We rent handling equipment by the month to small workshops and parts stores. They ask for a small laser-navigated robot that drives under a rack, lifts it and carries it away.

1. Payload 100 kg, rack included. We would take 150 robots a year.
2. Our racks have a flat underside 245 mm above the floor and 600 mm clear between the legs. Lifted, a rack's feet must be at least 20 mm off the floor. A code label under each rack tells the robot which one it is.
3. The load's centre may lie up to 100 mm from the middle and 150 mm above the lifting surface. Centred loads may have it 800 mm up. The robot must keep all its wheels down in an emergency stop.
4. Laden travel at 0.8 m/s or more; lifting in 10 s or less.
5. It must turn on the spot within a 900 mm circle.
6. Indoor, dry floors with 5% ramps and 5 mm sills, crossed laden, ahead and backing. Protection IP20.
7. An eight-hour shift on one charge, travelling half the time, laden one way. It charges itself at a dock or from a hand charger, in under 4 hours.
8. It works among people: ISO 3691-4 applies, and no finger may be caught by the lift.
9. Customers run units into things and leave them stranded. One person must be able to roll a stopped unit away and let its load down.
10. Between hires, our fitter changes the battery within 10 minutes with hand tools. Damaged covers must come off singly.
11. At most 60 kg empty, so that two people can load it into a van.

The maker should be an established builder of industrial vehicles, with its own machining, fabrication, finishing and assembly, and regular suppliers of castings, mouldings, forgings, printed parts, springs, drives and electronics.

---

Positions are from the floor under the middle of the drive axle: x to the left, y aft, z up.

## What the racks and floors fix

The lowered surface is 222 mm high, 23 mm under the rack. A 50 mm stroke therefore lifts the feet 27 mm; 40 mm would lift them only 17. The body is 480 mm wide, 492 over the side stop button.

My mass goal is 45 kg, but a tally of the pieces comes nearer 51, so I size the drives for 151 kg laden. Rolling resistance of 0.03 and a 5% ramp need 151 × 9.81 × 0.08 = 119 N. Starting there at 0.5 m/s² adds 76 N.

## Layout: four choices

| Choice | Taken | Rejected, and why |
|---|---|---|
| Drive axle | In the middle: the bumper's corner sweeps 795 mm | 200 mm further forward, the same corner sweeps about 1,150 mm |
| Drive | Gearless motors inside the wheels | A 100 mm gearmotor inboard of the tyre (x 177.5) ends at x 77.5, inside the lift table (x 118) |
| Wheel loading | Rocker joining drive wheel and front caster | Springs alone leave about 313 N on both tyres: 156 N of traction at a grip of 0.5, against 195 N to start on the ramp |
| Lift | One central ball screw, four guide rods | A scissor with arms closed at 10° needs 1,063 / tan 10° = 6 kN from its actuator |

## Grip that grows with the load

Each rocker turns on a pin 120 mm ahead of the axle. Its caster trails to y -202, so the drive wheel takes 82/202 of what rests on the pin. With a centred load the two pins carry about 720 N. The tyres then bear 292 N from that, 232 N from four springs and about 81 N of their own weight: 605 N.

The pins can't move much nearer the axle. A load 100 mm ahead now lies 20 mm behind them; with pins at 90 mm it would hang in front, and a brake stop would lift the rear casters. A swing of 3.25° moves each wheel 6.8 mm, enough for a 5 mm sill.

## Wheel torque and brakes

The ramp takes 119 × 0.0825 / 2 = 4.9 N m a wheel, against 5 N m rated. Starting there takes 8.0 N m, against a 12 N m peak. The wheels are good for 1 m/s.

Two 8 N m spring-applied brakes give 16 / 0.0825 = 194 N, or 1.28 m/s². From 1 m/s the robot stops in 390 mm, plus 100 mm while the brakes close. The scanner's field is 800 mm deep. Down a 5% ramp the stop takes about 630 mm plus the 100, and added mass lengthens it, so field and speed there must be worked out again at the final mass.

## Lifting in a low body

Load and platform weigh 1,063 N. The screw has a 5 mm lead and fills the body's height, so the motor stands beside it and drives through a 3:1 belt. It needs about 0.31 N m of its 0.64. At 10 mm/s the stroke takes 5 s. A 2 N m brake sits on the screw itself and holds the load's 0.85 N m even if the belt breaks.

The rods take the tipping moment. Each runs in two ball bushes 53.8 mm apart. With the load 100 mm ahead and 150 mm up, a brake stop makes 134 N m, or about 640 N a bush; they are rated at 775 N.

A 48 mm lip under the plate still reaches into the deck when raised, with 3 mm beside it, so no finger gets under the edge.

## Power and safety

The pack holds 25.6 V × 25 Ah = 640 Wh. A tenth is kept for rescue, and 576 Wh at a mean 71 W lasts 8.1 hours. A 20 Ah pack would last 6.5. Charging at 10 A takes 2.5 hours, plus the tail. A second battery, of 0.4 Ah, hangs under the deck and feeds the release switch when the pack is flat. It fills up as the pack charges, and a diode keeps it from draining back.

A safety relay, separate from the computer, takes the torque off and closes the brakes. It chooses the scanner's field from speed and lift height; creeping between legs, the field is 540 mm wide. The scanner doesn't see aft, so backing is held to 0.15 m/s behind a contact edge with 36 mm of travel, of which a stop on the level uses 31. Down a 5% ramp the same sum gives 37, so backing there must be slower.

A camera in the deck, 43 mm below the label, reads the rack's code.

## Pieces for 150 robots a year

At this volume dies and moulds don't pay. Flat blanks, bends and turned parts carry the design; only small housings are printed.

| Pieces | Material | Process |
|---|---|---|
| Base plate, ribs, lugs, bridges, nose and bumper brackets, battery tray | S235 | Laser, bend, weld, powder-coat; pivots reamed in line after welding |
| Lift rails, beam, rod pads | S235 | Laser, bend, weld; pads faced and drilled together |
| Shell, apron, shoulder, band | DC01, 1.2 mm | Laser, brush edges, roll corners |
| Slot hood, middle plate, door | DC01, 2 mm | Laser; hood bent |
| Rockers, clamps, motor plate | 6061-T6 | Mill |
| Lift table, top bars | 6061-T6 | Laser, then mill seats in one setting |
| Hub shells and covers, housings, posts | 6061-T6 | Turn, then mill or drill |
| Axles, pivot pins | C45 | Turn; axles also milled and ground |
| Load plate; deck | 6061-T6; 5052-H32 | Laser |
| Equipment trays, guards, battery strap | 5052-H32 | Laser; wheel guards bent |
| Lamp housings, recess insert, stop wells | PA12 | Powder printing |

The mass limit calls for aluminium in the thick pieces: the 6 mm load plate weighs 3.2 kg and would weigh 9.2 in steel.

Bought: hub motors, brakes, bearings, casters, ball screw, belt, servo, batteries, drivers, computer, scanner, camera, contact edge and switchgear.

## Leads that must move

Each hub's lead leaves through the hollow axle. A bow follows the rocker, then a P-clip holds the lead on the base, clear of the lift belt. The leads of the front lamps and the camera pass outside the lip in ducts. Contactors sit on the left tray and the computer on the right.

## Assembly and service

1. Weld and coat the frame; fit the rear casters.
2. Pin in the rockers; fit the hub drives, built on the bench, then the springs.
3. Bolt the lift table, with its screw, motor and guides, on its posts; close the belt opening from below.
4. Fit the electrics, shell, bumper, visor and apron.
5. Fit the lift frame, deck and load plate; slide in the battery.

Two screws free the load plate. Four door screws and two plugs free the battery, which slides out aft.

## Check against the brief

- **Payload 100 kg:** met by calculation for the lift motor (0.31 of 0.64 N m) and the guides (640 of 775 N a bush); the strength of lift beam, rockers and welds has to be worked out, then proved with weights.
- **Volume, 150 a year:** not shown yet; no piece needs a die or mould, but shop hours and deliveries for about three robots a week have to be worked out.
- **Racks:** met; 22 mm from the deck's highest screw heads to the rack, 27 mm of foot clearance, and a 540 mm field in 600 mm.
- **Wheels down in a stop:** to be tested. I estimate the rear casters lift at 1.2 times a brake stop, both for the tall load and the one ahead, so neither brake may exceed 9.6 N m at the top of its tolerance.
- **Speed and lift time:** met; 1 m/s and 5 s.
- **Turning circle:** met; 795 mm.
- **5% ramps:** to be tested; by calculation only 2% of rated torque is in hand on a long climb. Adding more than 3 kg would use it up, and the changes below may add that much. But a minute at 1 m/s already climbs 3 m, and so short a pull may draw on the peak; the motors' heat is to be measured at the new mass.
- **5 mm sills:** missed in part. Going ahead from rest with a centred load, the front casters need about 245 N and the drive wheels 266 N; the drives' peak is 291 N. With the load off the middle, or backing, it must arrive rolling at creeping speed. Backing with the full load 100 mm aft, it doesn't pass. The rear casters need larger wheels, sized for that case and then tested; they take room from the trays and from the pack, which must grow too.
- **IP20:** missed; a 12.5 mm ball passes beside the casters, whose 122 mm wells are open to the inside, through the four 16 mm rod holes in the base when the lift is up, and through the 13 mm screwdriver holes above the scanner's slot. The wells must be closed off above the casters and the holes capped, then tested.
- **Eight hours:** missed once the pack ages. New, it lasts 8.1 by estimate for the stated duty; a pack that has lost 2% of its capacity falls short. The pack must be larger, sized for its age and the scanner added below; that costs mass, charging time and room aft.
- **Charging:** to be tested with the larger pack; the present one takes about 2.5 hours plus the tail, and longer while the electronics stay on. The larger one may need more than 10 A to stay under 4. Contacts at the back serve a dock, and a socket the hand charger; the dock itself is still to be drawn.
- **ISO 3691-4:** to be assessed. The front has no contact edge, and the scanner's window begins 134 mm up, so it misses lower objects, but not the standard's test bodies for a leg and for a person lying down, 400 and 200 mm high. Aft, a lifted rack's legs pass outside the contact edge, so the robot needs a safety scanner there too; its fit has to be worked out.
- **Fingers at the lift:** missed in part. The plate's edge leaves only a 3 mm gap, and the lip's reliefs over the tyres are to be gauged when raised. But nothing guards a hand laid between plate and rack as they close. The lift must rise with limited force and turn back at anything it meets before the rack; the safe force has to be worked out. Lowering, the rack's feet close their 27 mm to the floor unguarded, so the scanners must also bar that while anyone is within reach of them.
- **Stranded unit:** to be tested. One switch frees the wheels or lets the lift sink, fed by the pack's reserve or, with a flat pack, by the release battery. Full, its 0.4 Ah gives the two hub brakes their 1.1 A for about 22 minutes; without it they would need the hand charger, and the unit would roll only as far as its lead. Whether the plate sinks clear of the rack by its own weight is to be tested.
- **Battery in 10 minutes:** to be timed.
- **Covers off singly:** missed in part. Apron and deck come off alone; the shell needs the load plate and deck off first, and the visor's band, hood and shoulder are one weldment. Band and shoulder must be screwed on instead, with the front lenses fixed to the band, and the shell must be made to draw off aft under the deck.
- **60 kg:** to be weighed on the first unit; about 51 kg by estimate, which leaves 9 for the changes above.

The model that follows doesn't have these changes yet. I won't release it until the aft scanner, lift, casters, pack and covers are settled.

design.py (build123d, millimetres) builds the pieces and their assembly, and ends with product, the parts list, where each made piece names the folder of its shop programs. Part 1 of 4:

FILE: design.py
"""Laser-navigated under-ride lifting AGV for 100 kg. The front is -Y, the robot's left is +X."""

import math
from functools import cache

from build123d import *


# ---------------------------------------------------------------- Outside
WIDTH, LENGTH, HEIGHT, CORNER_R = 480, 574, 220, 80
SKIRT_Z, SHOULDER_Z, SLOT_Z, BAND_Z = 32, 87, 127, 171  # lower edges
VISOR_Y = -145  # shoulder, slot and band end here
PLATE_W, PLATE_L, PLATE_GAP, MAT_T = 444, 440, 2, 2
LIGHT_Z, LIGHT_H, LIGHT_ARC = 193.5, 13, 70
RECESS_W, RECESS_L, RECESS_Y = 86, 27, -264.5
WEIGHT, WIDE_WEIGHT = (172, 240, 136), (188, 256, 136)
WEIGHT_NOTCH, WEIGHT_FLOOR, WEIGHT_HANDLE = (118, 92), 66, 24
WEIGHT_SPOTS, WIDE_WEIGHT_SPOT = [(134, -125), (-81, 118)], (128, 137)

SIDES = (1, -1)  # left, right
UP, DOWN, LEFT, RIGHT, AFT, AHEAD = (0, 0, 1), (0, 0, -1), (1, 0, 0), (-1, 0, 0), (0, 1, 0), (0, -1, 0)


def both(*spots):
    """Each spot on the left and on the right."""
    return [(side * x, *rest) for x, *rest in spots for side in SIDES]


def grid(dx, dy, about=(0, 0)):
    return [(about[0] + i * dx / 2, about[1] + j * dy / 2) for j in (-1, 1) for i in SIDES]


def shifted(spots, x, y):
    return [(x + u, y + v) for u, v in spots]


def circle(d, count, start=0):
    turns = [math.radians(start + 360 * k / count) for k in range(count)]
    return [(d / 2 * math.cos(t), d / 2 * math.sin(t)) for t in turns]


# Screws in the deck and in the slot
HEAD_POSTS = both((112, -276))
BRACKET_SCREWS = both((179, -234), (201, -234))
GUSSET_SCREWS = both((179, 255), (201, 255))
SIDE_SCREWS = both((232, 0))
CAMERA_HANGERS = both((74, -253), (74, -273))
RECESS_SCREWS = both((36, -234))
RELEASE_SCREWS = both((48, 256))
SLOT_SCREWS = both((137, -272))
MAT_HOLES = both((135, 0))
LIFTING_HOLES = [(155, -100), (-155, 100)]  # two M6 screws turned in here lift the load plate out

# ---------------------------------------------------------------- General
EDGE = 0.5  # lead-in chamfer
BREAK, LEAST_RIM = 0.3, 50  # chamfer on the outer face of deck and base plate, round each rim of this length or more
BRUSHED = 0.2  # what brushing takes off the cut edges of the thin covers
SEAM = 0.3  # gap between painted covers
SKIN_T, SHEET_T, BRACKET_T, FRAME_T = 1.2, 2, 3, 4
PITCH = {3: 0.5, 4: 0.7, 5: 0.8, 6: 1, 8: 1.25}  # ISO 261
CLEAR = {3: 3.4, 4: 4.5, 5: 5.5, 6: 6.6, 8: 9}  # ISO 273
SINK = 2.24  # ISO 10642 head over its thread
CLINCH = {4: (5.4, 7.9, 2), 6: (8.7, 11, 4)}  # self-clinching nuts: hole, body, height
STUD_HOLE = 8.4  # for an M8 x 1 switch or aerial
POST_WASHER = (6.4, 17, 3)  # DIN 6340
HALF_W, HALF_L = WIDTH / 2, LENGTH / 2
CORNER_X, CORNER_Y = HALF_W - CORNER_R, HALF_L - CORNER_R
INNER_X, INNER_Y, INNER_R = HALF_W - SKIN_T, HALF_L - SKIN_T, CORNER_R - SKIN_T
DECK_Z = HEIGHT - BRACKET_T

# ---------------------------------------------------------------- Running gear
FLOOR = SKIRT_Z + FRAME_T  # top of the base plate
WHEEL_D, WHEEL_W, TRACK = 165, 45, 400
AXLE_Z = WHEEL_D / 2
AXLE_D, AXLE_FLATS, AXLE_FLATS_END = 20, 16.9, -34
WHEEL_WELL, WHEEL_WELL_X = (57, 152), 198.5
# The laden robot crosses a 5 mm sill going ahead: from rest with the load in the middle, at creeping speed with it off the middle.
CASTER_H, CASTER_D, CASTER_W, TRAIL = 96, 80, 22, 16
CASTER_X, CASTER_Y, BRIDGE_X, BRIDGE_Y = 140, 218, 157, 212  # the front swivels on the rockers, the rear ones under the bridges
CASTERS = both((CASTER_X, -CASTER_Y), (BRIDGE_X, BRIDGE_Y))
CASTER_PLATE, CASTER_PLATE_T, CASTER_HOLES, CASTER_WELL = 60, 2.5, 46, 122
CROWN_Z = CASTER_H - 10.5  # underside of a fork's crown
ROCKER_W, ROCKER_PAD, ROCKER_PAD_T, ROCKER_SWING = 30, 58, 14, 3.25
ROCKER_R, PAD_BLEND, ROCKER_BLEND, ROCKER_TAIL = 4, 9, 12, 56
KEEL_Z, ROCKER_Z, ROCKER_TOP, NECK_TOP = 57.5, 66, 90, CASTER_H + ROCKER_PAD_T
ROCKER_NOSE, NECK_Y = -CASTER_Y - ROCKER_PAD / 2, -178
# The frame stands on the pivots and the rear casters. The rated load's centre lies within 100 of the plate's middle,
# up to 150 over the mat there and up to 800 over it in the middle. The pivots lie near enough to the axle for the tyres
# to grip at a sill, and far enough ahead of it for the rear casters to stay down in a brake stop.
PIVOT_Y, PIVOT_Z, PIVOT_D, PIVOT_EAR = -120, 97, 12, 14
ROCKER_PROFILE = [(ROCKER_NOSE, CASTER_H), (NECK_Y, CASTER_H), (-142, ROCKER_Z), (-32, ROCKER_Z), (-18, KEEL_Z), (18, KEEL_Z), (32, ROCKER_Z), (ROCKER_TAIL, ROCKER_Z),
                  (ROCKER_TAIL, ROCKER_TOP), (PIVOT_Y + 43, ROCKER_TOP), (PIVOT_Y + 13, NECK_TOP), (ROCKER_NOSE, NECK_TOP)]
WHEEL_RISE = -PIVOT_Y * math.sin(math.radians(ROCKER_SWING))
BUSH_D, BUSH_L, BUSH_FLANGE = 14, 12, 1
FORK_HALF = ROCKER_W / 2 + BUSH_FLANGE + 0.4  # 0.4 end play a side
LUG_TOE, LUG_HEEL, LUG_TENON = -37, PIVOT_EAR, -11  # along Y from the pivot
LUG_WEB_Y, LUG_WEB_H = -131, 26  # the web ties the lug to the long rib, under the rocker
RIB_X, LUG_X = CASTER_X - FORK_HALF - FRAME_T, CASTER_X + FORK_HALF  # inboard faces
RIB_H, CROSS_RIBS_Y = 48, (-121, 116)  # ribs and lift table box the belt in
TENON_L, RIB_TENONS, CROSS_TENONS = 24, (-70, 70), (-60, 60)
BRIDGE_W, BRIDGE_L = 74, CASTER_WELL + 2 * FRAME_T
WHEEL_GUARD_X, WHEEL_GUARD_W, WHEEL_GUARD_Y, WHEEL_GUARD_H, WHEEL_GUARD_SLOPE, WHEEL_GUARD_FOOT = 194, 44, 87.5, 141, 52, 20
WHEEL_GUARD_SCREWS = both((12, -100))
CLAMP_L, CLAMP_T, CLAMP_HOLES = 54, 16, (16, 36)
CLAMP_Z = AXLE_Z + AXLE_FLATS / 2
BUFFER_D, BUFFER_H, BUFFERS = 20, 15, both((CASTER_X, 0))  # one under each axle and one over it
# Two springs of 3 N/mm press each drive wheel down with 116 N, on top of its share of what rests on the pivot.
SPRING_D, SPRING_WIRE, SPRING_COILS, SPRING_FREE = 21, 2, 8, 62
SPRING_SPOTS, SPRING_SEAT_D, SPRING_SEAT, SPRING_POST_WAY = [(0, -42), (0, 42)], 22, 2, 17.5
SPRING_BAR, SPRING_BAR_R, SPRING_BAR_Z = (26, 110, 8), 10, AXLE_Z + 46  # the wheel rises as far to its buffer as it drops
SPRING_Z, SPRING_TOP = ROCKER_TOP - SPRING_SEAT, SPRING_BAR_Z + SPRING_SEAT
SPRING_POST, SPRING_POSTS = [(12, 0, SPRING_TOP - FLOOR)], [spot for centre in BUFFERS for spot in shifted(SPRING_SPOTS, *centre)]
PIN_GRIP = 2 * (FORK_HALF + FRAME_T) + 0.6
# Turned pieces are lists of steps: diameter, from, to.
PIN = [(PIVOT_D - 0.04, -PIN_GRIP - 3.5, 0), (18, 0, 3)]
PIN_GROOVE = (9, -PIN_GRIP - 1.15, -PIN_GRIP)  # DIN 6799 size 9

# ---------------------------------------------------------------- Hub drive, +Z outboard from mid tyre
AXLE_END = CASTER_X - ROCKER_W / 2 - TRACK / 2
INNER_BEARING, INNER_BEARING_Z = (20, 27, 42, 12), -21  # 6004: bore, inner ring, outside, width
OUTER_BEARING, OUTER_BEARING_Z = (15, 20.4, 32, 9), 11  # 6002
STATOR_BORE, STATOR_D, STATOR_HUB, STATOR_STACK, STATOR_TEETH = 22, 109, (-6, 10), (-14, 10), 27
MAGNET_RING_D, MAGNET_BORE, MAGNET_SPAN, MAGNETS = 124, 110, (-15, 11), 30
HUB_FLOAT = 0.2  # the two bearings are never braced against each other
# The load stands still on the inner rings, so they slide on; the outer rings turn under it and are pressed in.
AXLE = [(AXLE_D - 0.05, AXLE_END, -23), (AXLE_D - 0.02, -22, -9), (25, -9, STATOR_HUB[0]), (STATOR_BORE + 0.03, *STATOR_HUB),
        (19, STATOR_HUB[1], OUTER_BEARING_Z - HUB_FLOAT), (OUTER_BEARING[0] - 0.02, OUTER_BEARING_Z - HUB_FLOAT, 20)]
AXLE_BORE, LEAD_BUSH = (10, AXLE_END, 9), (6, 10.8, 10)
LEAD_SLOT, LEAD_SLOT_Z = (14, 7), 1.5
LEAD_NOTCH_W, SPLICE, SPLICE_R, COIL_END = 8, (11, 14, 10), 30, 3  # the lead leaves the stator's hub by a notch and ends in a splice block
ENCODER_LEAD_AT = (28, 16)
HALL, HALL_PITCH, HALL_BOARD_R = (1.5, 4, 4), 3 * 360 / STATOR_TEETH, 44  # every third slot: 120 electrical degrees apart
KEY, STATOR_KEY_Z, KEY_DEPTH = (12, 4, 4), 2, 2.5  # DIN 6885 A
HUB_D, HUB_JOINT, HUB_FACE, HUB_PCD, HUB_SCREWS = 144, -20, 23, 134, 6
HUB = [(HUB_D, HUB_JOINT, HUB_FACE)]
HUB_BORES = [(MAGNET_RING_D, HUB_JOINT, MAGNET_SPAN[1]), (31.98, OUTER_BEARING_Z, 20), (25, 20, 21)]  # seat 32 N7
HUB_POCKET, HUB_POCKET_DEPTH = (44, 116), 6  # room for the coil ends
COVER_FACE, COVER_FLATS = -24, 30
ENCODER_SEAT, ENCODER_D = (50, -15, -10), 58  # the boss ends flush with the encoder's ring, 1 short of the read head
COVER = [(34, -33, COVER_FACE), (HUB_D - 1, COVER_FACE, HUB_JOINT), (MAGNET_RING_D - 0.04, HUB_JOINT, -18), (54, -18, ENCODER_SEAT[1]), ENCODER_SEAT]
COVER_BORES = [(22, -33, -22), (34, -22, INNER_BEARING_Z), (41.98, INNER_BEARING_Z, ENCODER_SEAT[2])]  # seat 42 N7
SENSOR_SCREWS, BOARD_T = circle(70, 2, 90), 1.6
BRAKE_D, BRAKE_BACK, BRAKE_LEAD_Z = 90, AXLE_END + ROCKER_W, -39
BRAKE_FLATS = 17.05  # its bore slides over the axle's flats with 0.15 of room

# ---------------------------------------------------------------- Lift
STROKE, LEAD = 50, 5
STOP_WASHER_D = 26
TABLE_Z, TABLE_T, TABLE_W, TABLE_L = FLOOR + FRAME_T + STROKE, 10, 236, 224
TABLE_TOP = TABLE_Z + TABLE_T
TABLE_POSTS, POST_PILOT, POST_SPIGOT, POST_H = grid(200, 80), 12, 3, TABLE_Z - FLOOR  # the spigots locate the table on the base
TABLE_POST = [(POST_PILOT - 0.1, -POST_SPIGOT, 0), (20, 0, POST_H), (POST_PILOT - 0.1, POST_H, POST_H + POST_SPIGOT)]
GUIDE_X, GUIDE_Y, ROD_D = 96, 90, 16
GUIDES, GUIDE_SCREWS = grid(2 * GUIDE_X, 2 * GUIDE_Y), circle(45, 4, 45)
GUIDE_FLANGE_T, GUIDE_H, BALL_BUSH_D, BALL_BUSH_L = 6, 86, 28, 37  # two LM16UU on each rod
BUSH_SEAT = 7  # the lower bush stands this deep in the table, and is the housing's pilot
BUSH_SPACER_L = BUSH_SEAT + GUIDE_H - 2.2 - 2 * BALL_BUSH_L
GUIDE = [(54, 0, GUIDE_FLANGE_T), (36, GUIDE_FLANGE_T, GUIDE_H)]
GUIDE_BORES = [(BALL_BUSH_D, 0, GUIDE_H - 2), (24, GUIDE_H - 2, GUIDE_H)]
BUSH_SPACER, BUSH_SPACER_BORES = [(BALL_BUSH_D - 0.2, 0, BUSH_SPACER_L)], [(22, 0, BUSH_SPACER_L)]
PLATE_T = 6
LIP_H, LIP_INSET, LIP_PLAY = STROKE - 2, 1, 2  # fully raised, the lip still reaches through the deck
LIP_Z = HEIGHT - PLATE_T - LIP_H
RAIL_H, RAIL_W, RAIL_FLANGES, RAIL_L = 24, 40, 96, 360
RAIL_Z = HEIGHT - PLATE_T - RAIL_H
BEAM_W, BEAM_H, BEAM_L = 70, 25, 216
ROD_PAD, ROD_PAD_R, ROD_HOLE = (22, 44, 2.5), 2, 8.4  # the four pads are faced and drilled in one setting after welding; ISO 273 fine
ROD = [(ROD_D - 0.03, 0, RAIL_Z - ROD_PAD[2] - FLOOR - FRAME_T)]  # shafting, hardened and ground as sold
PLATE_SCREW_X = MAT_HOLES[0][0] - GUIDE_X
THRUST_BEARING, THRUST_Z = (12, 17.1, 28, 8), TABLE_TOP - 12  # 7001
BLOCK_PILOT, BLOCK_FLANGE_T, BLOCK_SCREWS = 40, 6, circle(58, 4, 45)
BLOCK = [(BLOCK_PILOT - 0.04, -16, 0), (72, 0, BLOCK_FLANGE_T)]
BLOCK_BORES = [(22, -16, THRUST_Z - TABLE_TOP), (28, THRUST_Z - TABLE_TOP, BLOCK_FLANGE_T)]
CAP_T, CAP_NIP = 4, 0.1  # the spigot meets the outer rings before the flange seats
CAP, CAP_BORES = [(27.9, -2, CAP_NIP), (72, CAP_NIP, CAP_T)], [(22, -2, CAP_T)]
PULLEY_Z, PULLEY_W, BELT_W, BELT_PITCH, SCREW_TEETH, MOTOR_TEETH = 50, 21, 15, 5, 60, 20
PULLEY_MID = PULLEY_Z + PULLEY_W / 2
BRAKE_HUB_D, BRAKE_HUB_L = 20, 10
SPACER_Z = PULLEY_Z + PULLEY_W + BRAKE_HUB_L
SPACER_L = THRUST_Z - SPACER_Z
SPACER, SPACER_BORES = [(16.5, 0, SPACER_L)], [(12.1, 0, SPACER_L)]
SCREW_END, SCREW_TOP = 41, 211
SCREW_KEY, SCREW_KEY_Z = (25, 4, 4), 66.5  # DIN 6885 A, through the pulley and the brake's hub
# The brake hangs under the table, centred on the bearing block's pilot. It holds the load with the guard and the belt off.
LIFT_BRAKE_D, LIFT_BRAKE_H, LIFT_BRAKE_DISC = 64, 16, (48, 10.2, 13.2)
LIFT_BRAKE_FLANGE, LIFT_BRAKE_SCREWS = (84, 0, 4), circle(74, 3)
NUT_Z, NUT_FLANGE_T, NUT_L = 118, 10, 42
NUT_SCREWS = [spot for k, spot in enumerate(circle(38, 8)) if k % 4 != 2]  # DIN 69051 form B, size 16
HOUSING_L = RAIL_Z - BRACKET_T - NUT_Z - NUT_FLANGE_T
HOUSING_PILOT, HOUSING_SCREWS = 26, circle(38, 4, 45)
HOUSING = [(49, 0, HOUSING_L), (HOUSING_PILOT - 0.3, HOUSING_L, HOUSING_L + 2.5)]
HOUSING_BORES = [(28, 0, 34), (20, 34, HOUSING_L + 2.5)]
MOTOR_Y = -81.3  # centres of a 375-5M belt
MOTOR_W, MOTOR_L, MOTOR_PILOT, MOTOR_FLANGE_T, MOTOR_SHAFT = 60, 82, 50, 7, 14
MOTOR_SCREWS = circle(70, 4, 45)  # 60 mm servo flange
MOTOR_DROP, MOTOR_WAY = 10, MOTOR_W + 4  # the motor stands in a channel, so that the belt runs below the brake
MOTOR_Z = TABLE_Z - MOTOR_DROP
MOTOR_PLATE, MOTOR_PLATE_R, MOTOR_BORE, TENSION_SCREWS = (106, 68, 17), 6, MOTOR_PILOT + 0.1, grid(92, 22, (0, -7))
BELT_EASE, BELT_TAKE_UP = 8, 3  # the motor slides in until the belt passes the flanges, and out to tighten it
TENSION_SLOTS, TENSION_SLOT = shifted(TENSION_SCREWS, 0, MOTOR_Y + (BELT_EASE - BELT_TAKE_UP) / 2), BELT_EASE + BELT_TAKE_UP + CLEAR[5]
SWITCH_X, SWITCH_NOSE, SWITCH_L = -40, -25.5, 36  # 1.5 from the nut's flange
SWITCH_SET = 3  # each way, in a slot
SWITCHES_Z = [NUT_Z + NUT_FLANGE_T / 2 + rise for rise in (0, STROKE)]
SWITCH_FOOT_SCREWS = [(-16, -9), (-16, 9)]
BELT_BRACKET_AT, BELT_SWITCH_NOSE = (-60, -46), -39  # looks at the back of the belt between the pulleys
BELT_LEAD_AT, LIFT_BRAKE_LEAD_AT = (-85, -22), (102, 12)
TABLE_NOTCH = (9, 10)  # half of it lies in each side edge: way for the hub's lead as the wheel rises
BELT_GUARD, GUARD_SCREWS = (144, 206), grid(128, 140)

# ---------------------------------------------------------------- Inside the covers
TAB_L, TAB_W, TAB_HOLE = 20, 18, 12  # the hole lies this far from the wall
SHELL_TABS = [*both((INNER_X, -98), (INNER_X, 98)), *both((109, INNER_Y))]
APRON_TABS = [*both((INNER_X, -175)), *both((70, -INNER_Y))]
DECK_TAB, GUSSET_FROM = (14, 40), (CORNER_X, 226)
HOOD_POSTS, HOOD_REAR = both((195, -129)), -118
CHEEK_X, CHEEK_TIP, CHEEK_THROAT, CHEEK_W = 236.5, -213, -140, 28
FRONT_POST_H, NOSE_BRACKET_W = SLOT_Z - SHEET_T - FLOOR, 36  # ahead of the casters, flat brackets carry the visor
FRONT_POST = [(14, 0, FRONT_POST_H)]
CEILING = BAND_Z + SHEET_T  # top of the slot's hood
HEAD_POST = [(12, 0, DECK_Z - CEILING)]
HEAD_BRACKET_X, HEAD_BRACKET_Y, HEAD_BRACKET_W, HEAD_BRACKET_LEG = 190, -223.5, 40, 22
LAMP_BACK_R, LAMP_WALL, LAMP_FOOT, LAMP_FOOT_T = 71, 2.5, LIGHT_Z - CEILING, 3
LAMP_SCREWS = [*circle(130, 1, 20), *circle(130, 1, -20)]
LENS_T, LENS_R = 2, INNER_R - 0.2
RECESS_DEPTH, RECESS_WALL, WINDOW_T = 12, 2, 2
CAMERA, CAMERA_Z, CAMERA_Y, CAMERA_SCREWS = (60, 25, 20), 179, -263, both((22.5, 0))
SCANNER_Y, SCANNER_Z, SCANNER_W, SCANNER_SCREWS = -243, 100, 60, grid(44, 44)
SCANNER_PLUGS = {"supply": (18, 117), "field sets": (18, 105.5), "ethernet": (-18, 117)}
MOUNT_T, LEVEL_SCREWS = 6, [*both((42, -12)), (0, 43)]
LEVEL_NUT_H = 5
LEVEL_SLEEVE_L = SLOT_Z - SHEET_T - LEVEL_NUT_H - SCANNER_Z  # squeezed from 23, it takes up the thread's play and brakes the screw

# ---------------------------------------------------------------- Electrics and rear face
BATTERY, BATTERY_FRONT, BATTERY_Z = (184, 144, 125), CROSS_RIBS_Y[1] + FRAME_T / 2, FLOOR + SHEET_T
BATTERY_Y, BATTERY_BACK, BATTERY_TOP = BATTERY_FRONT + BATTERY[1] / 2, BATTERY_FRONT + BATTERY[1], BATTERY_Z + BATTERY[2]
BATTERY_PLUG, BATTERY_PLUG_X, BATTERY_PLUG_Z, BATTERY_LOOP = (28, 18, 18), 64, 138, (86, 16, 22)  # plugs and pull loop face the door
BAY_W, BAY_L, BAY_WALL = BATTERY[0] + 1, 128, 25
MOUTH_Y, MOUTH_L, MOUTH_Z, MOUTH_FLARE = 76, 16, 8, 15  # the tray's walls open out to the doorway's width
STRAP_W, STRAP_L, STRAP_SCREWS, STRAP_Z = 20, 232, both((108, 0)), BATTERY_TOP + 1  # the pack slides under the strap
PAD_T, PAD_FITTED = 5, 3.5  # the door's stop presses the pack against the rib through this pad
BATTERY_STOP, BATTERY_STOP_Z = (64, 20), 58
RELEASE_BATTERY, RELEASE_BATTERY_Y = (108, 28, 40), RELEASE_SCREWS[0][1]  # hangs under the deck, aft of the lip
TRAY, TRAY_X, TRAY_Y, STANDOFF_H = (90, 152), 171, 166, 10
TRAY_Z = CASTER_H + FRAME_T + STANDOFF_H
TRAY_TOP = TRAY_Z + BRACKET_T
TRAY_TAIL, TRAY_SCREWS, TRAY_TAPS = 12, grid(36, 86, (0, 38)), [(0, -64), (0, 64)]
DEVICE_L, DEVICE_SHOULDER, DEVICE_H = 82, 50, 68  # DIN 43880
DEVICE_W = {"terminals": 12, "precharge": 6, "contactor 2": 36, "precharge relay": 12, "contactor 1": 36, "charge relay": 18}
DIN_RAIL_L = 148
DEVICES_FROM, END_CLAMP_W = 95, 5
END_CLAMPS_Y = (DEVICES_FROM - END_CLAMP_W / 2, DEVICES_FROM + sum(DEVICE_W.values()) + END_CLAMP_W / 2)
DEVICE_Y = {name: DEVICES_FROM + sum(list(DEVICE_W.values())[:k]) + w / 2 for k, (name, w) in enumerate(DEVICE_W.items())}
EAR_T = 3
SAFETY, SAFETY_Y, SAFETY_STUDS, SHELF = (112, 60, 32), 180, grid(132, 44), (146, 62)  # the safety relay lies on the battery's strap
SAFETY_STRIP, SAFETY_ROWS = (4, 7), (174, 183)  # depth and height of its terminal strips, and their levels
SAFETY_FRONT = {  # x and row
    "right brake": (-50, 0), "lower switch": (-41, 0), "upper switch": (-32, 0), "lower repeat": (-23, 0), "upper repeat": (-14, 0), "status": (16, 0),
    "lift brake": (41, 0), "left brake": (50, 0), "field sets": (-50, 1), "scanner": (-41, 1), "speed": (-32, 1), "wheel driver": (-23, 1),
    "lift driver": (41, 1), "side stop": (50, 1)}
SAFETY_SIDES = {  # side and y
    "contactor 2": (1, 154), "precharge relay": (1, 162), "contactor 1": (1, 170), "supply": (1, 179), "release": (1, 205), "bumper": (-1, 194), "stop": (-1, 205)}
COMPUTER, PORT_Z, PORTS_X, AERIAL_PORTS_X = (84, 112, 48), TRAY_TOP + 35, (-135, -147, -159), (-186, -201)
WHEEL_DRIVER, WHEEL_DRIVER_Y, WHEEL_DRIVER_SCREWS = (130, 90, 32), -205, grid(144, 60)
DRIVER_PLUGS_X, DRIVER_PLUGS_Y = {"power": 42, "can": 14, "safety": -14, "speed": -42}, -172
HUB_PLUG_X, HUB_PLUG_Z, PLUG_H, GROMMET_HOLE = 56, 52, 8, 20
# A P-clip holds each hub's lead down on the base, clear of the lift's belt and pulley; the bow behind it follows the rocker.
HUB_LEAD_D, P_CLIP_W, P_CLIP_T, P_CLIP_REACH, P_CLIP_Y = 6, 10, 1.2, 10, -19
P_CLIP_R, P_CLIP_SCREWS = HUB_LEAD_D / 2 + P_CLIP_T, both((HUB_PLUG_X + P_CLIP_REACH, P_CLIP_Y))
LIFT_DRIVER, LIFT_DRIVER_AT, LIFT_DRIVER_SCREWS = (52, 76, 28), (64, -10), [(0, -45), (0, 45)]
LIFT_PLUGS = {"power": (78, 20), "can in": (54, 20), "can out": (78, 0), "safety": (78, -18), "motor": (58, -28), "encoder": (72, -42)}
MOTOR_PLUGS_Z = (MOTOR_Z + 52, MOTOR_Z + 72)
CONVERTER, CONVERTER_AT, CONVERTER_SCREWS = (60, 44, 44), (170, 112), both((35, 0))
SPEAKER_W, SPEAKER_AT, SPEAKER_SCREWS = 48, (-165, 115), [(-19, -19), (19, 19)]
SOUND_HOLE, SOUND_HOLES = 7, shifted([(0, 0), *circle(24, 6)], *SPEAKER_AT)
BOARD, BOARD_Y, BOARD_SCREWS = (144, 68), 77, grid(132, 56)
BOARD_Z = TABLE_TOP + STANDOFF_H
SOCKET_ROW = 27
SOCKETS = {"supply": (50, -SOCKET_ROW), "lamp 1": (34, -SOCKET_ROW), "can": (16, -SOCKET_ROW), "upper switch": (-16, -SOCKET_ROW),
           "lower switch": (-34, -SOCKET_ROW), "lamp 2": (-50, -SOCKET_ROW), "lamp 3": (50, SOCKET_ROW), "charge relay": (34, SOCKET_ROW),
           "safety relay": (16, SOCKET_ROW), "speaker": (-16, SOCKET_ROW), "computer": (-34, SOCKET_ROW), "lamp 4": (-50, SOCKET_ROW),
           "belt switch": (0, -SOCKET_ROW), "battery": (0, SOCKET_ROW)}
DOORWAY_W, DOORWAY_TOP, DOORWAY_R = BATTERY[0] + 8, BATTERY_TOP + 6, 10
DOOR, DOOR_Z, DOOR_SCREWS = (228, 146), 111, grid(210, 84)  # a plain cover: no lead goes to it
# The bumper lies under the pack's way out and gives 36. Backing at its watched 0.15 m/s, the laden robot stops within 31:
# 5 to switch, 16 in the 0.1 s until the brakes grip, and 10 to brake. Pressed right in, it still stands 4 beyond all controls.
BUMPER_D, BUMPER_H, BUMPER_Y, BUMPER_Z, BUMPER_WRAP = 55, 22, HALF_L + 1, 26, 30
BUMPER_SCREW_Z, BUMPER_BRACKET_W, BUMPER_LEAD_AT, BUMPER_LEAD_HOLE = 21, 40, (-103, 257), 10
BUMPER_SCREWS = both((70, BUMPER_Z - BUMPER_SCREW_Z))
CONTACT, CONTACT_X, CONTACT_Z = (32, 22, 6), 20, 200
CONTACT_BLOCK, CONTACT_SEAT, CONTACT_BLOCK_SCREWS = (108, 28, 8), 5, both((46, 0))
CONTACT_BOSS = (66, 16, 4)  # it passes through the shell and keeps the lugs off it
LUG_T, DISC_SPRING_T, LUG_L = 0.8, 1.2, 14
LUG_Z = -CONTACT_BOSS[2] - DISC_SPRING_T
CONTACT_R, CONTACT_POCKET = 5, (CONTACT[0] + 0.4, CONTACT[1] + 0.4, CONTACT[2])
PANEL_HOLE = 22.3  # IEC 60947-5-1
BUTTON_X, BUTTON_L, SIDE_STOP = 137, 40, (-85, 150)  # the second stop button is on the left side, a little ahead of the middle
PANEL = {"stop": (-BUTTON_X, 176), "reset": (-BUTTON_X, 127), "power": (-74, CONTACT_Z), "release": (74, CONTACT_Z), "socket": (BUTTON_X, CONTACT_Z)}
WELL_D, WELL_DEPTH, WELL_WALL, WELL_SCREWS = 45, 13, 2.5, [(0, -29), (0, 29)]  # of a stop button, only the head stands out
# The breaker and the fuses are worked from outside, with a rack on the plate.
BREAKER, BREAKER_WINDOW, BREAKER_SCREWS, BREAKERS_X, BREAKER_Z = (19, 51, 40), (14, 30), [(0, -21), (0, 21)], {"breaker": 127, "fuses": 149}, 144
AERIAL_X, AERIAL_Z, AERIAL_STUD = 101, CONTACT_Z, 14
LAMP_LEAD_X, BRAKE_LEAD_X = 130, TRACK / 2 + BRAKE_LEAD_Z
# Leads to the nose run ahead at x, and turn in under the middle plate at y.
LANES = {"can": (126, -128), "wheel driver": (-122, -128), "speed": (-136, -144), "scanner": (-143, -159), "field sets": (-159, -174), "ethernet": (-167, -189)}
DUCT, DUCT_WALL, DUCT_X, DUCT_Y = (10, 64, 10), 0.8, 229, -182  # the head's leads pass outside the lip in these
HEAD_LEAD_Y, CAMERA_LEAD_X, CAMERA_LEAD_Z = -230, -12, 139
WALL_CLIPS_Y, WALL_LEAD_Z, UNDER_PLATE, ON_CEILING = (90, 196), 154, SLOT_Z - SHEET_T - 2.5, CEILING + 2
CEILING_CLIPS = [(-60, HEAD_LEAD_Y), (-135, HEAD_LEAD_Y)]
HOOD_CLIPS = [*both((178, WALL_LEAD_Z)), (-178, CAMERA_LEAD_Z)]
PLATE_CLIPS = [(math.copysign(95, x), y) for x, y in LANES.values()]

# Middle lines of the bent pieces, corner to corner; the inside radius is one thickness unless rolled
SKIN_X, SKIN_Y = HALF_W - SKIN_T / 2, HALF_L - SKIN_T / 2
SHELL_LINE = [(SKIN_X, VISOR_Y + SEAM), (SKIN_X, SKIN_Y), (-SKIN_X, SKIN_Y), (-SKIN_X, VISOR_Y + SEAM)]
VISOR_LINE = [(-SKIN_X, VISOR_Y), (-SKIN_X, -SKIN_Y), (SKIN_X, -SKIN_Y), (SKIN_X, VISOR_Y)]
LIP_X, LIP_Y = (size / 2 - LIP_INSET - SHEET_T / 2 for size in (PLATE_W, PLATE_L))
LIP_LINE = [(-LIP_X, -SEAM), (-LIP_X, -LIP_Y), (LIP_X, -LIP_Y), (LIP_X, -SEAM)]


def arch(width, height, t):
    return [(-(width - t) / 2, 0), (-(width - t) / 2, height - t / 2), ((width - t) / 2, height - t / 2), ((width - t) / 2, 0)]


def hat(flanges, width, height, t):
    half = [((width - t) / 2, t / 2), ((width - t) / 2, height - t / 2), (flanges / 2, height - t / 2)]
    return [(-x, z) for x, z in reversed(half)] + half


def zed(top, foot, height, t):
    return [(-top, height - t / 2), (0, height - t / 2), (0, t / 2), (foot, t / 2)]


HOOD_WALL_Y = VISOR_Y + SHEET_T / 2
BRIDGE_LINE = arch(BRIDGE_L, CASTER_H + FRAME_T - FLOOR, FRAME_T)
NOSE_WALL_Y = 2 + BRACKET_T / 2 - HALF_L - SLOT_SCREWS[0][1]
NOSE_BRACKET_LINE = [(NOSE_WALL_Y, 0), (NOSE_WALL_Y, FRONT_POST_H - BRACKET_T / 2), (10, FRONT_POST_H - BRACKET_T / 2)]
BUMPER_BRACKET_LINE = [(-28, -SHEET_T / 2), (-SHEET_T / 2, -SHEET_T / 2), (-SHEET_T / 2, BUMPER_Z - BUMPER_H / 2 - SKIRT_Z)]
BEAM_LINE = arch(BEAM_W, BEAM_H, BRACKET_T)
RAIL_LINE = hat(RAIL_FLANGES, RAIL_W, RAIL_H, BRACKET_T)
BATTERY_TRAY_LINE = hat(STRAP_L, BAY_W + 2 * SHEET_T, STRAP_Z - FLOOR, SHEET_T)
CAMERA_BRACKET_LINE = hat(166, 108, DECK_Z - CAMERA_Z + BRACKET_T, BRACKET_T)
HOOD_LINE = zed(INNER_Y + HOOD_WALL_Y, HOOD_REAR - HOOD_WALL_Y, CEILING - SLOT_Z, SHEET_T)
HEAD_BRACKET_LINE = [(-HEAD_BRACKET_LEG, DECK_Z - CEILING - BRACKET_T / 2), (0, DECK_Z - CEILING - BRACKET_T / 2), (0, BRACKET_T / 2), (-18, BRACKET_T / 2)]
BATTERY_STOP_LINE = hat(100, BATTERY_STOP[0], HALF_L - BATTERY_BACK - PAD_FITTED, SHEET_T)
WHEEL_GUARD_LINE = [(-WHEEL_GUARD_Y - WHEEL_GUARD_FOOT, SHEET_T / 2), (-WHEEL_GUARD_Y, SHEET_T / 2), (-WHEEL_GUARD_Y, WHEEL_GUARD_H - WHEEL_GUARD_SLOPE),
                    (WHEEL_GUARD_SLOPE - WHEEL_GUARD_Y, WHEEL_GUARD_H), (WHEEL_GUARD_Y - WHEEL_GUARD_SLOPE, WHEEL_GUARD_H),
                    (WHEEL_GUARD_Y, WHEEL_GUARD_H - WHEEL_GUARD_SLOPE), (WHEEL_GUARD_Y, -FRAME_T)]
SWITCH_BRACKET_LINE, BELT_BRACKET_LINE = ([(-24, SHEET_T / 2), (-SHEET_T / 2, SHEET_T / 2), (-SHEET_T / 2, height + 11)]
                                          for height in (SWITCHES_Z[1] - TABLE_TOP, PULLEY_MID - FLOOR))

# All but the level and contact screws are set with medium thread locker.
SCREWS = {
    "Front caster screw": "ISO7380 M6x14", "Rear caster screw": "ISO7380 M6x12", "Buffer screw": "ISO7380 M6x10", "Clamp screw": "ISO4762 M6x30",
    "Hub screw": "ISO7380 M4x12", "Sensor screw": "ISO7380 M3x6", "Post screw": "ISO7380 M6x16", "Table screw": "ISO4762 M6x20",
    "Block screw": "ISO4762 M5x18", "Guide screw": "ISO4762 M4x16", "Stop screw": "ISO7380 M8x16", "Rod screw": "ISO4762 M8x20",
    "Nut screw": "ISO4762 M5x20", "Housing screw": "ISO4762 M5x12", "Motor screw": "ISO4762 M5x14", "Tension screw": "ISO4762 M5x20",
    "Pulley screw": "ISO7380 M5x12", "Plate screw": "ISO10642 M4x12", "Foot screw": "ISO7380 M4x8", "Tray screw": "ISO7380 M4x8",
    "Rail screw": "ISO7380 M4x6", "Board screw": "ISO7380 M3x6", "Strap screw": "ISO7380 M4x8", "Skirt screw": "ISO7380 M4x10",
    "Slot screw": "ISO7380 M6x12", "Head screw": "ISO7380 M5x12", "Deck screw": "ISO10642 M3x8", "Camera screw": "ISO7380 M3x6",
    "Scanner screw": "ISO7380 M3x12", "Level screw": "ISO7380 M4x35", "Door screw": "ISO7380 M4x8", "Guard screw": "ISO7380 M4x6",
    "Brake screw": "ISO7380 M4x12", "Bumper screw": "ISO7380 M4x8", "Contact screw": "ISO7380 M5x16", "Contact block screw": "ISO10642 M4x12",
    "Bar screw": "ISO7380 M6x16", "Top buffer screw": "ISO7380 M6x14", "Panel screw": "ISO7380 M3x6", "Clip screw": "ISO4762 M4x6",
}
# Head diameter, head height and key size
HEADS = {"ISO4762": {4: (7, 4, 3), 5: (8.5, 5, 4), 6: (10, 6, 5), 8: (13, 8, 6)},
         "ISO7380": {3: (5.7, 1.65, 2), 4: (7.6, 2.2, 2.5), 5: (9.5, 2.75, 3), 6: (10.5, 3.3, 4), 8: (14, 4.4, 5)},
         "ISO10642": {3: (6.72, 1.86, 2), 4: (8.96, 2.48, 2.5)}}


# ================================================================ Features
CUT = Mode.SUBTRACT
STANDING = (Align.CENTER, Align.CENTER, Align.MIN)


def at(x=0, y=0, z=0, way=UP, turn=0):
    """A place whose Z points that way. Its X is the robot's X."""
    return Plane((x, y, z), x_dir=UP if way[0] else LEFT, z_dir=way).location * Rot(0, 0, turn)


def block(size, x=0, y=0, z=0, r=0, mode=Mode.ADD):
    """A box standing on a point, with rounded upright edges."""
    with BuildSketch(Plane((x, y, z))) as plan:
        if r:
            RectangleRounded(size[0], size[1], r)
        else:
            Rectangle(size[0], size[1])
    extrude(plan.sketch, size[2], mode=mode)


def disc(d, z0, z1, spots=((0, 0),), mode=Mode.ADD):
    with Locations(*[(x, y, z0) for x, y in spots]):
        Cylinder(d / 2, z1 - z0, align=STANDING, mode=mode)


def holes(d, spots=((0, 0),)):
    with Locations(*spots):
        Hole(d / 2)


def sunk_holes(thread, spots, z):
    with Locations(*[(x, y, z) for x, y in spots]):
        CounterSinkHole(CLEAR[thread] / 2, SINK * thread / 2, counter_sink_angle=90)


def tap_depths(thread):
    """Depth of a blind thread, and of the hole drilled for it."""
    return 2.5 * thread, 2.5 * thread + 3 * PITCH[thread]


def blind_taps(thread, spots, z, way=UP):
    with Locations(*[at(x, y, z, way) for x, y in spots]):
        for d, depth in zip((thread, thread - PITCH[thread]), tap_depths(thread)):
            Cylinder(d / 2, depth, align=(Align.CENTER, Align.CENTER, Align.MAX), mode=CUT)


def contour(steps, inside=False):
    """Radius and height along a row of steps, with a lead-in on each corner that stands out."""
    way, points = -1 if inside else 1, []
    for k, (d, z0, z1) in enumerate(steps):
        low, high = (not 0 <= j < len(steps) or way * (d - steps[j][0]) > 4 * EDGE for j in (k - 1, k + 1))
        long = z1 - z0 > 3 * EDGE
        points += [(d / 2 - way * EDGE, z0), (d / 2, z0 + EDGE)] if low and long else [(d / 2, z0)]
        points += [(d / 2, z1 - EDGE), (d / 2 - way * EDGE, z1)] if high and long else [(d / 2, z1)]
    return points


def turned(steps, bores=None):
    inner = contour(bores, inside=True) if bores else [(0, steps[0][1])]
    if inner[-1][1] < steps[-1][2]:
        inner += [(0, inner[-1][1])] * bool(bores) + [(0, steps[-1][2])]
    with BuildSketch(Plane.XZ) as half:
        Polygon(*contour(steps), *reversed(inner), align=None)
    revolve(half.sketch, Axis.Z)


def bent(line, t, plane, r=None):
    """The section of a sheet bent along a middle line."""
    with BuildSketch(plane) as section:
        with BuildLine():
            FilletPolyline(*line, radius=(r or t) + t / 2)
        trace(line_width=t)
    return section.sketch


def skin(line, height, brushed):
    """A rolled cover; brushing breaks its upper and lower edges and both its ends."""
    extrude(bent(line, SKIN_T, Plane.XY, INNER_R), height, dir=UP)
    if brushed:
        lower, upright, upper = edges().group_by(Axis.Z)
        chamfer(lower + upper + upright.filter_by_position(Axis.Y, VISOR_Y - 1, VISOR_Y + 1), BRUSHED)


def rims(face):
    """The edges of a plate's outline, and of all openings but its small holes."""
    return [edge for wire in face.wires() if wire.length >= LEAST_RIM for edge in wire.edges()]


def outline(inset, height, y=0, z=0, mode=Mode.ADD):
    """The body's plan, set in all round."""
    block((WIDTH - 2 * inset, LENGTH - 2 * inset, height), 0, y, z, CORNER_R - inset, mode)


def sector(r0, r1, z0, z1, arc, mode=Mode.ADD):
    """Part of a ring, even about +X."""
    with BuildSketch(Plane.XZ.rotated((0, 0, -arc / 2))) as section:
        Polygon((r0, z0), (r1, z0), (r1, z1), (r0, z1), align=None)
    revolve(section.sketch, Axis.Z, arc, mode=mode)


@cache
def light_slot(height):
    """A round-ended slot round one corner."""
    arc = LIGHT_ARC - math.degrees(LIGHT_H / CORNER_R)
    with BuildPart() as slot:
        sector(CORNER_R - 5, CORNER_R + 5, -height / 2, height / 2, arc)
        with PolarLocations(CORNER_R, 2, -arc / 2, 2 * arc):
            Cylinder(height / 2, 10, rotation=(0, 90, 0))
    return slot.part


def corner_lights(y, z):
    """The places of the two lights at one end; their X points out through the corner."""
    return [at(side * CORNER_X, y, z, turn=math.degrees(math.atan2(math.copysign(1, y), side))) for side in SIDES]


def hub_place(side):
    return at(side * TRACK / 2, 0, AXLE_Z, (side, 0, 0))


def tab_place(x, y):
    """A skirt tab on the base plate; its X points in from the wall."""
    inward = (0, -y) if abs(y) == INNER_Y else (-x, 0)
    return at(x, y, FLOOR, turn=math.degrees(math.atan2(inward[1], inward[0])))


SKIRT_SCREWS = [tuple((tab_place(*tab) * Pos(TAB_HOLE, 0)).position)[:2] for tab in SHELL_TABS + APRON_TABS]
BASE_FEET = [*shifted(WHEEL_DRIVER_SCREWS, 0, WHEEL_DRIVER_Y), *shifted(CONVERTER_SCREWS, *CONVERTER_AT), *shifted(SPEAKER_SCREWS, *SPEAKER_AT)]
WHEEL_GUARD_FEET = both(*shifted(WHEEL_GUARD_SCREWS, WHEEL_GUARD_X, 0))
TABLE_GUIDE_SCREWS = [spot for guide in GUIDES for spot in shifted(GUIDE_SCREWS, *guide)]
DECK_SCREWS = RECESS_SCREWS + CAMERA_HANGERS + RELEASE_SCREWS + BRACKET_SCREWS + SIDE_SCREWS + GUSSET_SCREWS


# ================================================================ Welded frame
def make_base_plate(chamfered=True):
    mortise = (FRAME_T + 0.2, TENON_L + 0.2)
    with BuildPart() as plate:
        outline(2, FRAME_T)
        with BuildSketch():
            with Locations(*both((WHEEL_WELL_X, 0))):
                RectangleRounded(*WHEEL_WELL, 6)
            with Locations(*both((TRACK / 2 + BRAKE_BACK + 18, 0))):
                RectangleRounded(40, 50, 6)  # the brake dips here as the rocker swings
            with Locations((0, BATTERY_Y)):
                RectangleRounded(120, 90, 15)
            RectangleRounded(110, 190, 20)  # reaches belt and lock nut
            with Locations(*both(*[(RIB_X + FRAME_T / 2, y) for y in RIB_TENONS], (LUG_X + FRAME_T / 2, PIVOT_Y + LUG_TENON))):
                Rectangle(*mortise)
            with Locations(*[(x, y) for x in CROSS_TENONS for y in CROSS_RIBS_Y], *both((WHEEL_GUARD_X, WHEEL_GUARD_Y + (SHEET_T - mortise[0]) / 2))):
                Rectangle(*mortise, rotation=90)
        extrude(amount=FRAME_T, mode=CUT)
        holes(CASTER_WELL, CASTERS)
        holes(BUMPER_LEAD_HOLE, [BUMPER_LEAD_AT])
        holes(16, GUIDES)
        holes(POST_PILOT, TABLE_POSTS)
        holes(CLEAR[6], HOOD_POSTS + BUFFERS + SPRING_POSTS)
        holes(CLEAR[4], SKIRT_SCREWS)
        holes(SOUND_HOLE, SOUND_HOLES)
        holes(4, BASE_FEET + GUARD_SCREWS + WHEEL_GUARD_FEET + P_CLIP_SCREWS + shifted(SWITCH_FOOT_SCREWS, *BELT_BRACKET_AT))
        if chamfered:
            chamfer(rims(plate.faces().sort_by(Axis.Z)[0]), BREAK)
            with Locations(*[at(x, y, way=DOWN) for x, y in SOUND_HOLES]):
                CounterSinkHole(SOUND_HOLE / 2, SOUND_HOLE / 2 + BREAK, counter_sink_angle=90)
    return plate.part


def tenons(places):
    with Locations(*[(u, 0) for u in places]):
        Rectangle(TENON_L, 2 * (FRAME_T - 0.5))


def pivot_ear(y):
    with Locations((y, 0)):
        Polygon((LUG_TOE, 0), (LUG_HEEL, 0), *both((PIVOT_EAR, PIVOT_Z - FLOOR)), align=None)
    with Locations((y, PIVOT_Z - FLOOR)):
        Circle(PIVOT_EAR)
        Circle(PIVOT_D / 2, mode=CUT)

def make_long_rib():
    front, rear = PIVOT_Y + LUG_TOE, BRIDGE_Y - BRIDGE_L / 2
    with BuildPart() as rib:
        with BuildSketch():
            Polygon((front, 0), (rear, 0), (rear, RIB_H), (front, RIB_H), align=None)
            tenons(RIB_TENONS)
            pivot_ear(PIVOT_Y)
            with Locations((0, RIB_H)):
                RectangleRounded(28, 26, 8, mode=CUT)  # way for the hub's lead
        extrude(amount=FRAME_T)
    return rib.part


def make_cross_rib():
    with BuildPart() as rib:
        with BuildSketch():
            Rectangle(2 * RIB_X, RIB_H, align=(Align.CENTER, Align.MIN))
            tenons(CROSS_TENONS)
            with Locations(*both((HUB_PLUG_X, HUB_PLUG_Z - FLOOR))):
                Circle(GROMMET_HOLE / 2, mode=CUT)
        extrude(amount=FRAME_T)
    return rib.part


def make_pivot_lug():
    with BuildPart() as lug:
        with BuildSketch():
            pivot_ear(0)
            tenons([LUG_TENON])
        extrude(amount=FRAME_T)
    return lug.part


def make_lug_web():
    with BuildPart() as web:
        block((2 * FORK_HALF, LUG_WEB_H, FRAME_T), 0, LUG_WEB_H / 2)
    return web.part


def make_caster_bridge():
    """It is tapped for the tray of either side."""
    with BuildPart() as bridge:
        extrude(bent(BRIDGE_LINE, FRAME_T, Plane.YZ), BRIDGE_W / 2, both=True)
        holes(CLINCH[6][0], grid(CASTER_HOLES, CASTER_HOLES))
        holes(4, both(*shifted(TRAY_SCREWS, TRAY_X - BRIDGE_X, TRAY_Y - BRIDGE_Y)))
    return bridge.part


def make_nose_bracket():
    with BuildPart() as bracket:
        extrude(bent(NOSE_BRACKET_LINE, BRACKET_T, Plane.YZ), NOSE_BRACKET_W / 2, both=True)
        holes(CLINCH[6][0])
    return bracket.part


def make_bumper_bracket():
    with BuildPart() as bracket:
        extrude(bent(BUMPER_BRACKET_LINE, SHEET_T, Plane.YZ), BUMPER_BRACKET_W / 2, both=True)
        holes(CLEAR[4], [at(z=BUMPER_SCREW_Z - SKIRT_Z, way=AFT)])
    return bracket.part


def make_battery_tray(flared=True):
    wall, flare = (BAY_W + SHEET_T) / 2, math.radians(MOUTH_FLARE)
    mouth = [(wall, BAY_L / 2), (wall, MOUTH_Y), (wall + MOUTH_L * math.sin(flare), MOUTH_Y + MOUTH_L * math.cos(flare))]
    sill = HALF_L - 2 - BATTERY_Y
    with BuildPart() as tray:
        extrude(bent(BATTERY_TRAY_LINE, SHEET_T, Plane.XZ), BAY_L / 2, both=True)
        with BuildSketch(Plane.YZ) as profile:
            Rectangle(BAY_L, BAY_WALL, align=(Align.CENTER, Align.MIN))
            Rectangle(STRAP_W, HEIGHT, align=(Align.CENTER, Align.MIN))
            fillet(profile.vertices().group_by(Axis.Y)[1].sort_by(Axis.X)[:-1], 8)
        extrude(amount=STRAP_L, both=True, mode=Mode.INTERSECT)
        for side in SIDES:
            if flared:
                extrude(bent([(side * x, y) for x, y in mouth], SHEET_T, Plane.XY.offset(MOUTH_Z)), BAY_WALL - MOUTH_Z, dir=UP)
            else:
                block((SHEET_T, MOUTH_Y + MOUTH_L, BAY_WALL - MOUTH_Z), side * wall, (MOUTH_Y + MOUTH_L) / 2, MOUTH_Z)
        block((BAY_W - 10, sill, SHEET_T), 0, sill / 2, r=4)  # the floor runs on to the doorway, so the pack meets no step
        holes(CLINCH[4][0], STRAP_SCREWS)
    return tray.part


# ================================================================ Rockers and casters
def rocker_profile():
    with BuildSketch(Plane.YZ) as profile:
        Polygon(*ROCKER_PROFILE, align=None)
        fillet([v for v in profile.vertices() if ROCKER_NOSE < v.X < ROCKER_TAIL], ROCKER_BLEND)
    return profile.sketch


def make_rocker():
    """The origin lies on the floor, under the drive axle."""
    with BuildPart() as rocker:
        extrude(rocker_profile(), ROCKER_PAD, both=True)
        with BuildSketch() as plan:
            Rectangle(ROCKER_W, 2 * CASTER_Y)
            with Locations((0, -CASTER_Y)):
                Rectangle(ROCKER_PAD, ROCKER_PAD)
            fillet(plan.vertices().group_by(Axis.Y)[1].sort_by(Axis.X)[1:3], PAD_BLEND)
            fillet([v for v in plan.vertices() if abs(v.X) == ROCKER_PAD / 2], ROCKER_R)
        extrude(amount=HEIGHT, mode=Mode.INTERSECT)
        block((2 * ROCKER_W, AXLE_D, AXLE_D), z=AXLE_Z - AXLE_FLATS / 2, mode=CUT)
        holes(6, grid(CASTER_HOLES, CASTER_HOLES, (0, -CASTER_Y)))
        blind_taps(6, grid(*CLAMP_HOLES), ROCKER_TOP)
        disc(SPRING_SEAT_D, SPRING_Z, ROCKER_TOP, SPRING_SPOTS, CUT)
        holes(SPRING_POST_WAY, SPRING_SPOTS)
        for side in SIDES:
            with Locations(at(side * ROCKER_W / 2, PIVOT_Y, PIVOT_Z, (side, 0, 0))):
                CounterSinkHole(BUSH_D / 2, BUSH_D / 2 + EDGE, counter_sink_angle=90)
    return rocker.part


def make_wheel_spring():
    return make_ring(SPRING_D - 2 * SPRING_WIRE, SPRING_D, SPRING_TOP - SPRING_Z)


def make_bar_post():
    return make_post(SPRING_POST, 6)


def make_top_bar():
    """Seats a wheel's two springs, and carries the buffer that ends its rise."""
    with BuildPart() as bar:
        block(SPRING_BAR, r=SPRING_BAR_R)
        disc(SPRING_SEAT_D, 0, SPRING_SEAT, SPRING_SPOTS, CUT)
        holes(CLEAR[6], [(0, 0), *SPRING_SPOTS])
    return bar.part


def make_axle_clamp():
    with BuildPart() as clamp:
        block((ROCKER_W, CLAMP_L, CLAMP_T), r=ROCKER_R)
        chamfer(clamp.edges().group_by(Axis.Z)[-1], EDGE)
        holes(CLEAR[6], grid(*CLAMP_HOLES))
    return clamp.part


def make_pivot_pin():
    with BuildPart() as pin:
        turned(PIN)
        disc(2 * PIVOT_D, *PIN_GROOVE[1:], mode=CUT)
        disc(*PIN_GROOVE)
    return pin.part


def make_pivot_bush():
    with BuildPart() as bush:
        disc(BUSH_D + 0.04, BUSH_FLANGE - BUSH_L, 0)
        disc(20, 0, BUSH_FLANGE)
        holes(PIVOT_D + 0.02)
    return bush.part


def make_pin_clip():
    with BuildPart() as clip:
        with BuildSketch():
            Circle(18.5 / 2)
            Circle(PIN_GROOVE[0] / 2, mode=CUT)
            Rectangle(12, 7.6, align=(Align.MIN, Align.CENTER), mode=CUT)
        extrude(amount=1.1)
    return clip.part


def make_buffer():
    with BuildPart() as buffer:
        disc(BUFFER_D, 0, BUFFER_H)
        disc(6, 0, 7, mode=CUT)
    return buffer.part


def make_wheel_guard():
    """Keeps what the tyre throws off the electrics. Screwed down in front, it springs against a mortise behind."""
    with BuildPart() as guard:
        extrude(bent(WHEEL_GUARD_LINE, SHEET_T, Plane.YZ), WHEEL_GUARD_W / 2, both=True)
        for x, y in both(((TENON_L + WHEEL_GUARD_W) / 2 - SEAM, WHEEL_GUARD_Y)):
            block((WHEEL_GUARD_W, 2 * SHEET_T, FRAME_T), x, y, -FRAME_T, mode=CUT)
        holes(CLEAR[4], WHEEL_GUARD_SCREWS)
    return guard.part


def make_caster_plate():
    """The origin lies on the floor, under the swivel."""
    with BuildPart() as plate:
        block((CASTER_PLATE, CASTER_PLATE, CASTER_PLATE_T), z=CASTER_H - CASTER_PLATE_T, r=6)
        disc(44, CROWN_Z + 3, CASTER_H)
        disc(10, CROWN_Z - 0.5, CASTER_H)
        disc(16, CROWN_Z - 2.1, CROWN_Z - 0.1)
        disc(CLEAR[6], CASTER_H - CASTER_PLATE_T, CASTER_H, grid(CASTER_HOLES, CASTER_HOLES), CUT)
    return plate.part


def make_caster_fork():
    with BuildPart() as fork:
        with BuildSketch(Plane.YZ):
            Polygon((-16, CROWN_Z + 1.5), (TRAIL - 6, CASTER_D / 2 - 4), (TRAIL + 7, CASTER_D / 2 + 2), (16, CROWN_Z + 1.5), align=None)
            with Locations((TRAIL, CASTER_D / 2)):
                Circle(8)
        extrude(amount=CASTER_W / 2 + 3, both=True)
        block((CASTER_W + 0.4, CASTER_WELL, CASTER_H), mode=CUT)
        disc(44, CROWN_Z, CROWN_Z + 2.95)
        disc(10.1, CROWN_Z, CASTER_H, mode=CUT)
        with Locations((0, TRAIL, CASTER_D / 2)):
            Cylinder(4, CASTER_W + 12, rotation=(0, 90, 0))
    return fork.part


def make_caster_wheel():
    with BuildPart() as wheel:
        Cylinder(CASTER_D / 2, CASTER_W)
        fillet(wheel.edges().filter_by(GeomType.CIRCLE), 5)
        holes(8.1)
    return wheel.part


# ================================================================ Hub drive, +X up
def key_seat(radius, z, key=KEY):
    with BuildSketch(Plane((KEY_DEPTH - radius, 0, z), x_dir=UP, z_dir=RIGHT)) as seat:
        SlotOverall(*key[:2])
    extrude(seat.sketch, key[2], mode=CUT)


def make_axle():
    with BuildPart() as axle:
        turned(AXLE)
        disc(*AXLE_BORE, mode=CUT)
        for side in SIDES:
            block((AXLE_D, AXLE_D, AXLE_FLATS_END - AXLE_END), side * (AXLE_FLATS + AXLE_D) / 2, 0, AXLE_END, mode=CUT)
        with BuildSketch(Plane((0, 0, LEAD_SLOT_Z), x_dir=UP, z_dir=LEFT)):
            SlotOverall(*LEAD_SLOT)
        extrude(amount=AXLE_D, mode=CUT)
        key_seat(STATOR_BORE / 2, STATOR_KEY_Z)
    return axle.part


def make_key(size):
    with BuildPart() as key:
        with BuildSketch():
            SlotOverall(*size[:2])
        extrude(amount=size[2])
    return key.part


def keyway(bore, width, depth, z0, z1):
    block((bore / 2 + depth, width, z1 - z0), -(bore / 2 + depth) / 2, 0, z0, mode=CUT)


def hall_sensors(height, play=0, mode=Mode.ADD):
    """Three sensors at the tips of the teeth, facing the magnets."""
    with BuildSketch(Plane.XY.offset(STATOR_STACK[1] - HALL[2])) as sensors:
        with PolarLocations((STATOR_D - HALL[0]) / 2 - 0.1, 3, -HALL_PITCH, 3 * HALL_PITCH):
            Rectangle(HALL[0] + play, HALL[1] + play)
    extrude(sensors.sketch, height, mode=mode)


def make_stator():
    z0, z1 = STATOR_STACK
    with BuildPart() as stator:
        with BuildSketch(Plane.XY.offset(z0)):
            Circle(STATOR_D / 2)
            Circle(40, mode=CUT)
            with PolarLocations(STATOR_D / 2, STATOR_TEETH):
                Rectangle(21, 1.6, mode=CUT)
        extrude(amount=z1 - z0)
        hall_sensors(HALL[2], 0.3, CUT)
        with BuildSketch(Plane.XY.offset(z0 - COIL_END)):
            with PolarLocations(48, STATOR_TEETH, 180 / STATOR_TEETH):
                Rectangle(9, 8)  # coil ends
        extrude(amount=z1 - z0 + 2 * COIL_END)
        disc(82, STATOR_HUB[0], 0)
        disc(34, *STATOR_HUB)
        block(SPLICE, SPLICE_R + SPLICE[0] / 2)
        holes(STATOR_BORE)
        keyway(STATOR_BORE, KEY[1], 1.8, *STATOR_HUB)
        block((STATOR_BORE, LEAD_NOTCH_W, STATOR_HUB[1]), STATOR_BORE / 2, mode=CUT)  # the key sets it over the axle's slot
        holes(8, [ENCODER_LEAD_AT])
        holes(3, SENSOR_SCREWS)
    return stator.part


def make_hall_board():
    seat = STATOR_STACK[1] + COIL_END
    with BuildPart() as board:
        sector(HALL_BOARD_R, STATOR_D / 2, seat, seat + BOARD_T, 2 * HALL_PITCH + 10)
        hall_sensors(HALL[2] + COIL_END)
    return board.part


def make_magnet_ring():
    with BuildPart() as ring:
        with BuildSketch(Plane.XY.offset(MAGNET_SPAN[0])):
            Circle(MAGNET_RING_D / 2 - 0.05)
            Circle(MAGNET_BORE / 2, mode=CUT)
            with PolarLocations(MAGNET_BORE / 2, MAGNETS):
                Rectangle(6, 1.5, mode=CUT)
        extrude(amount=MAGNET_SPAN[1] - MAGNET_SPAN[0])
    return ring.part
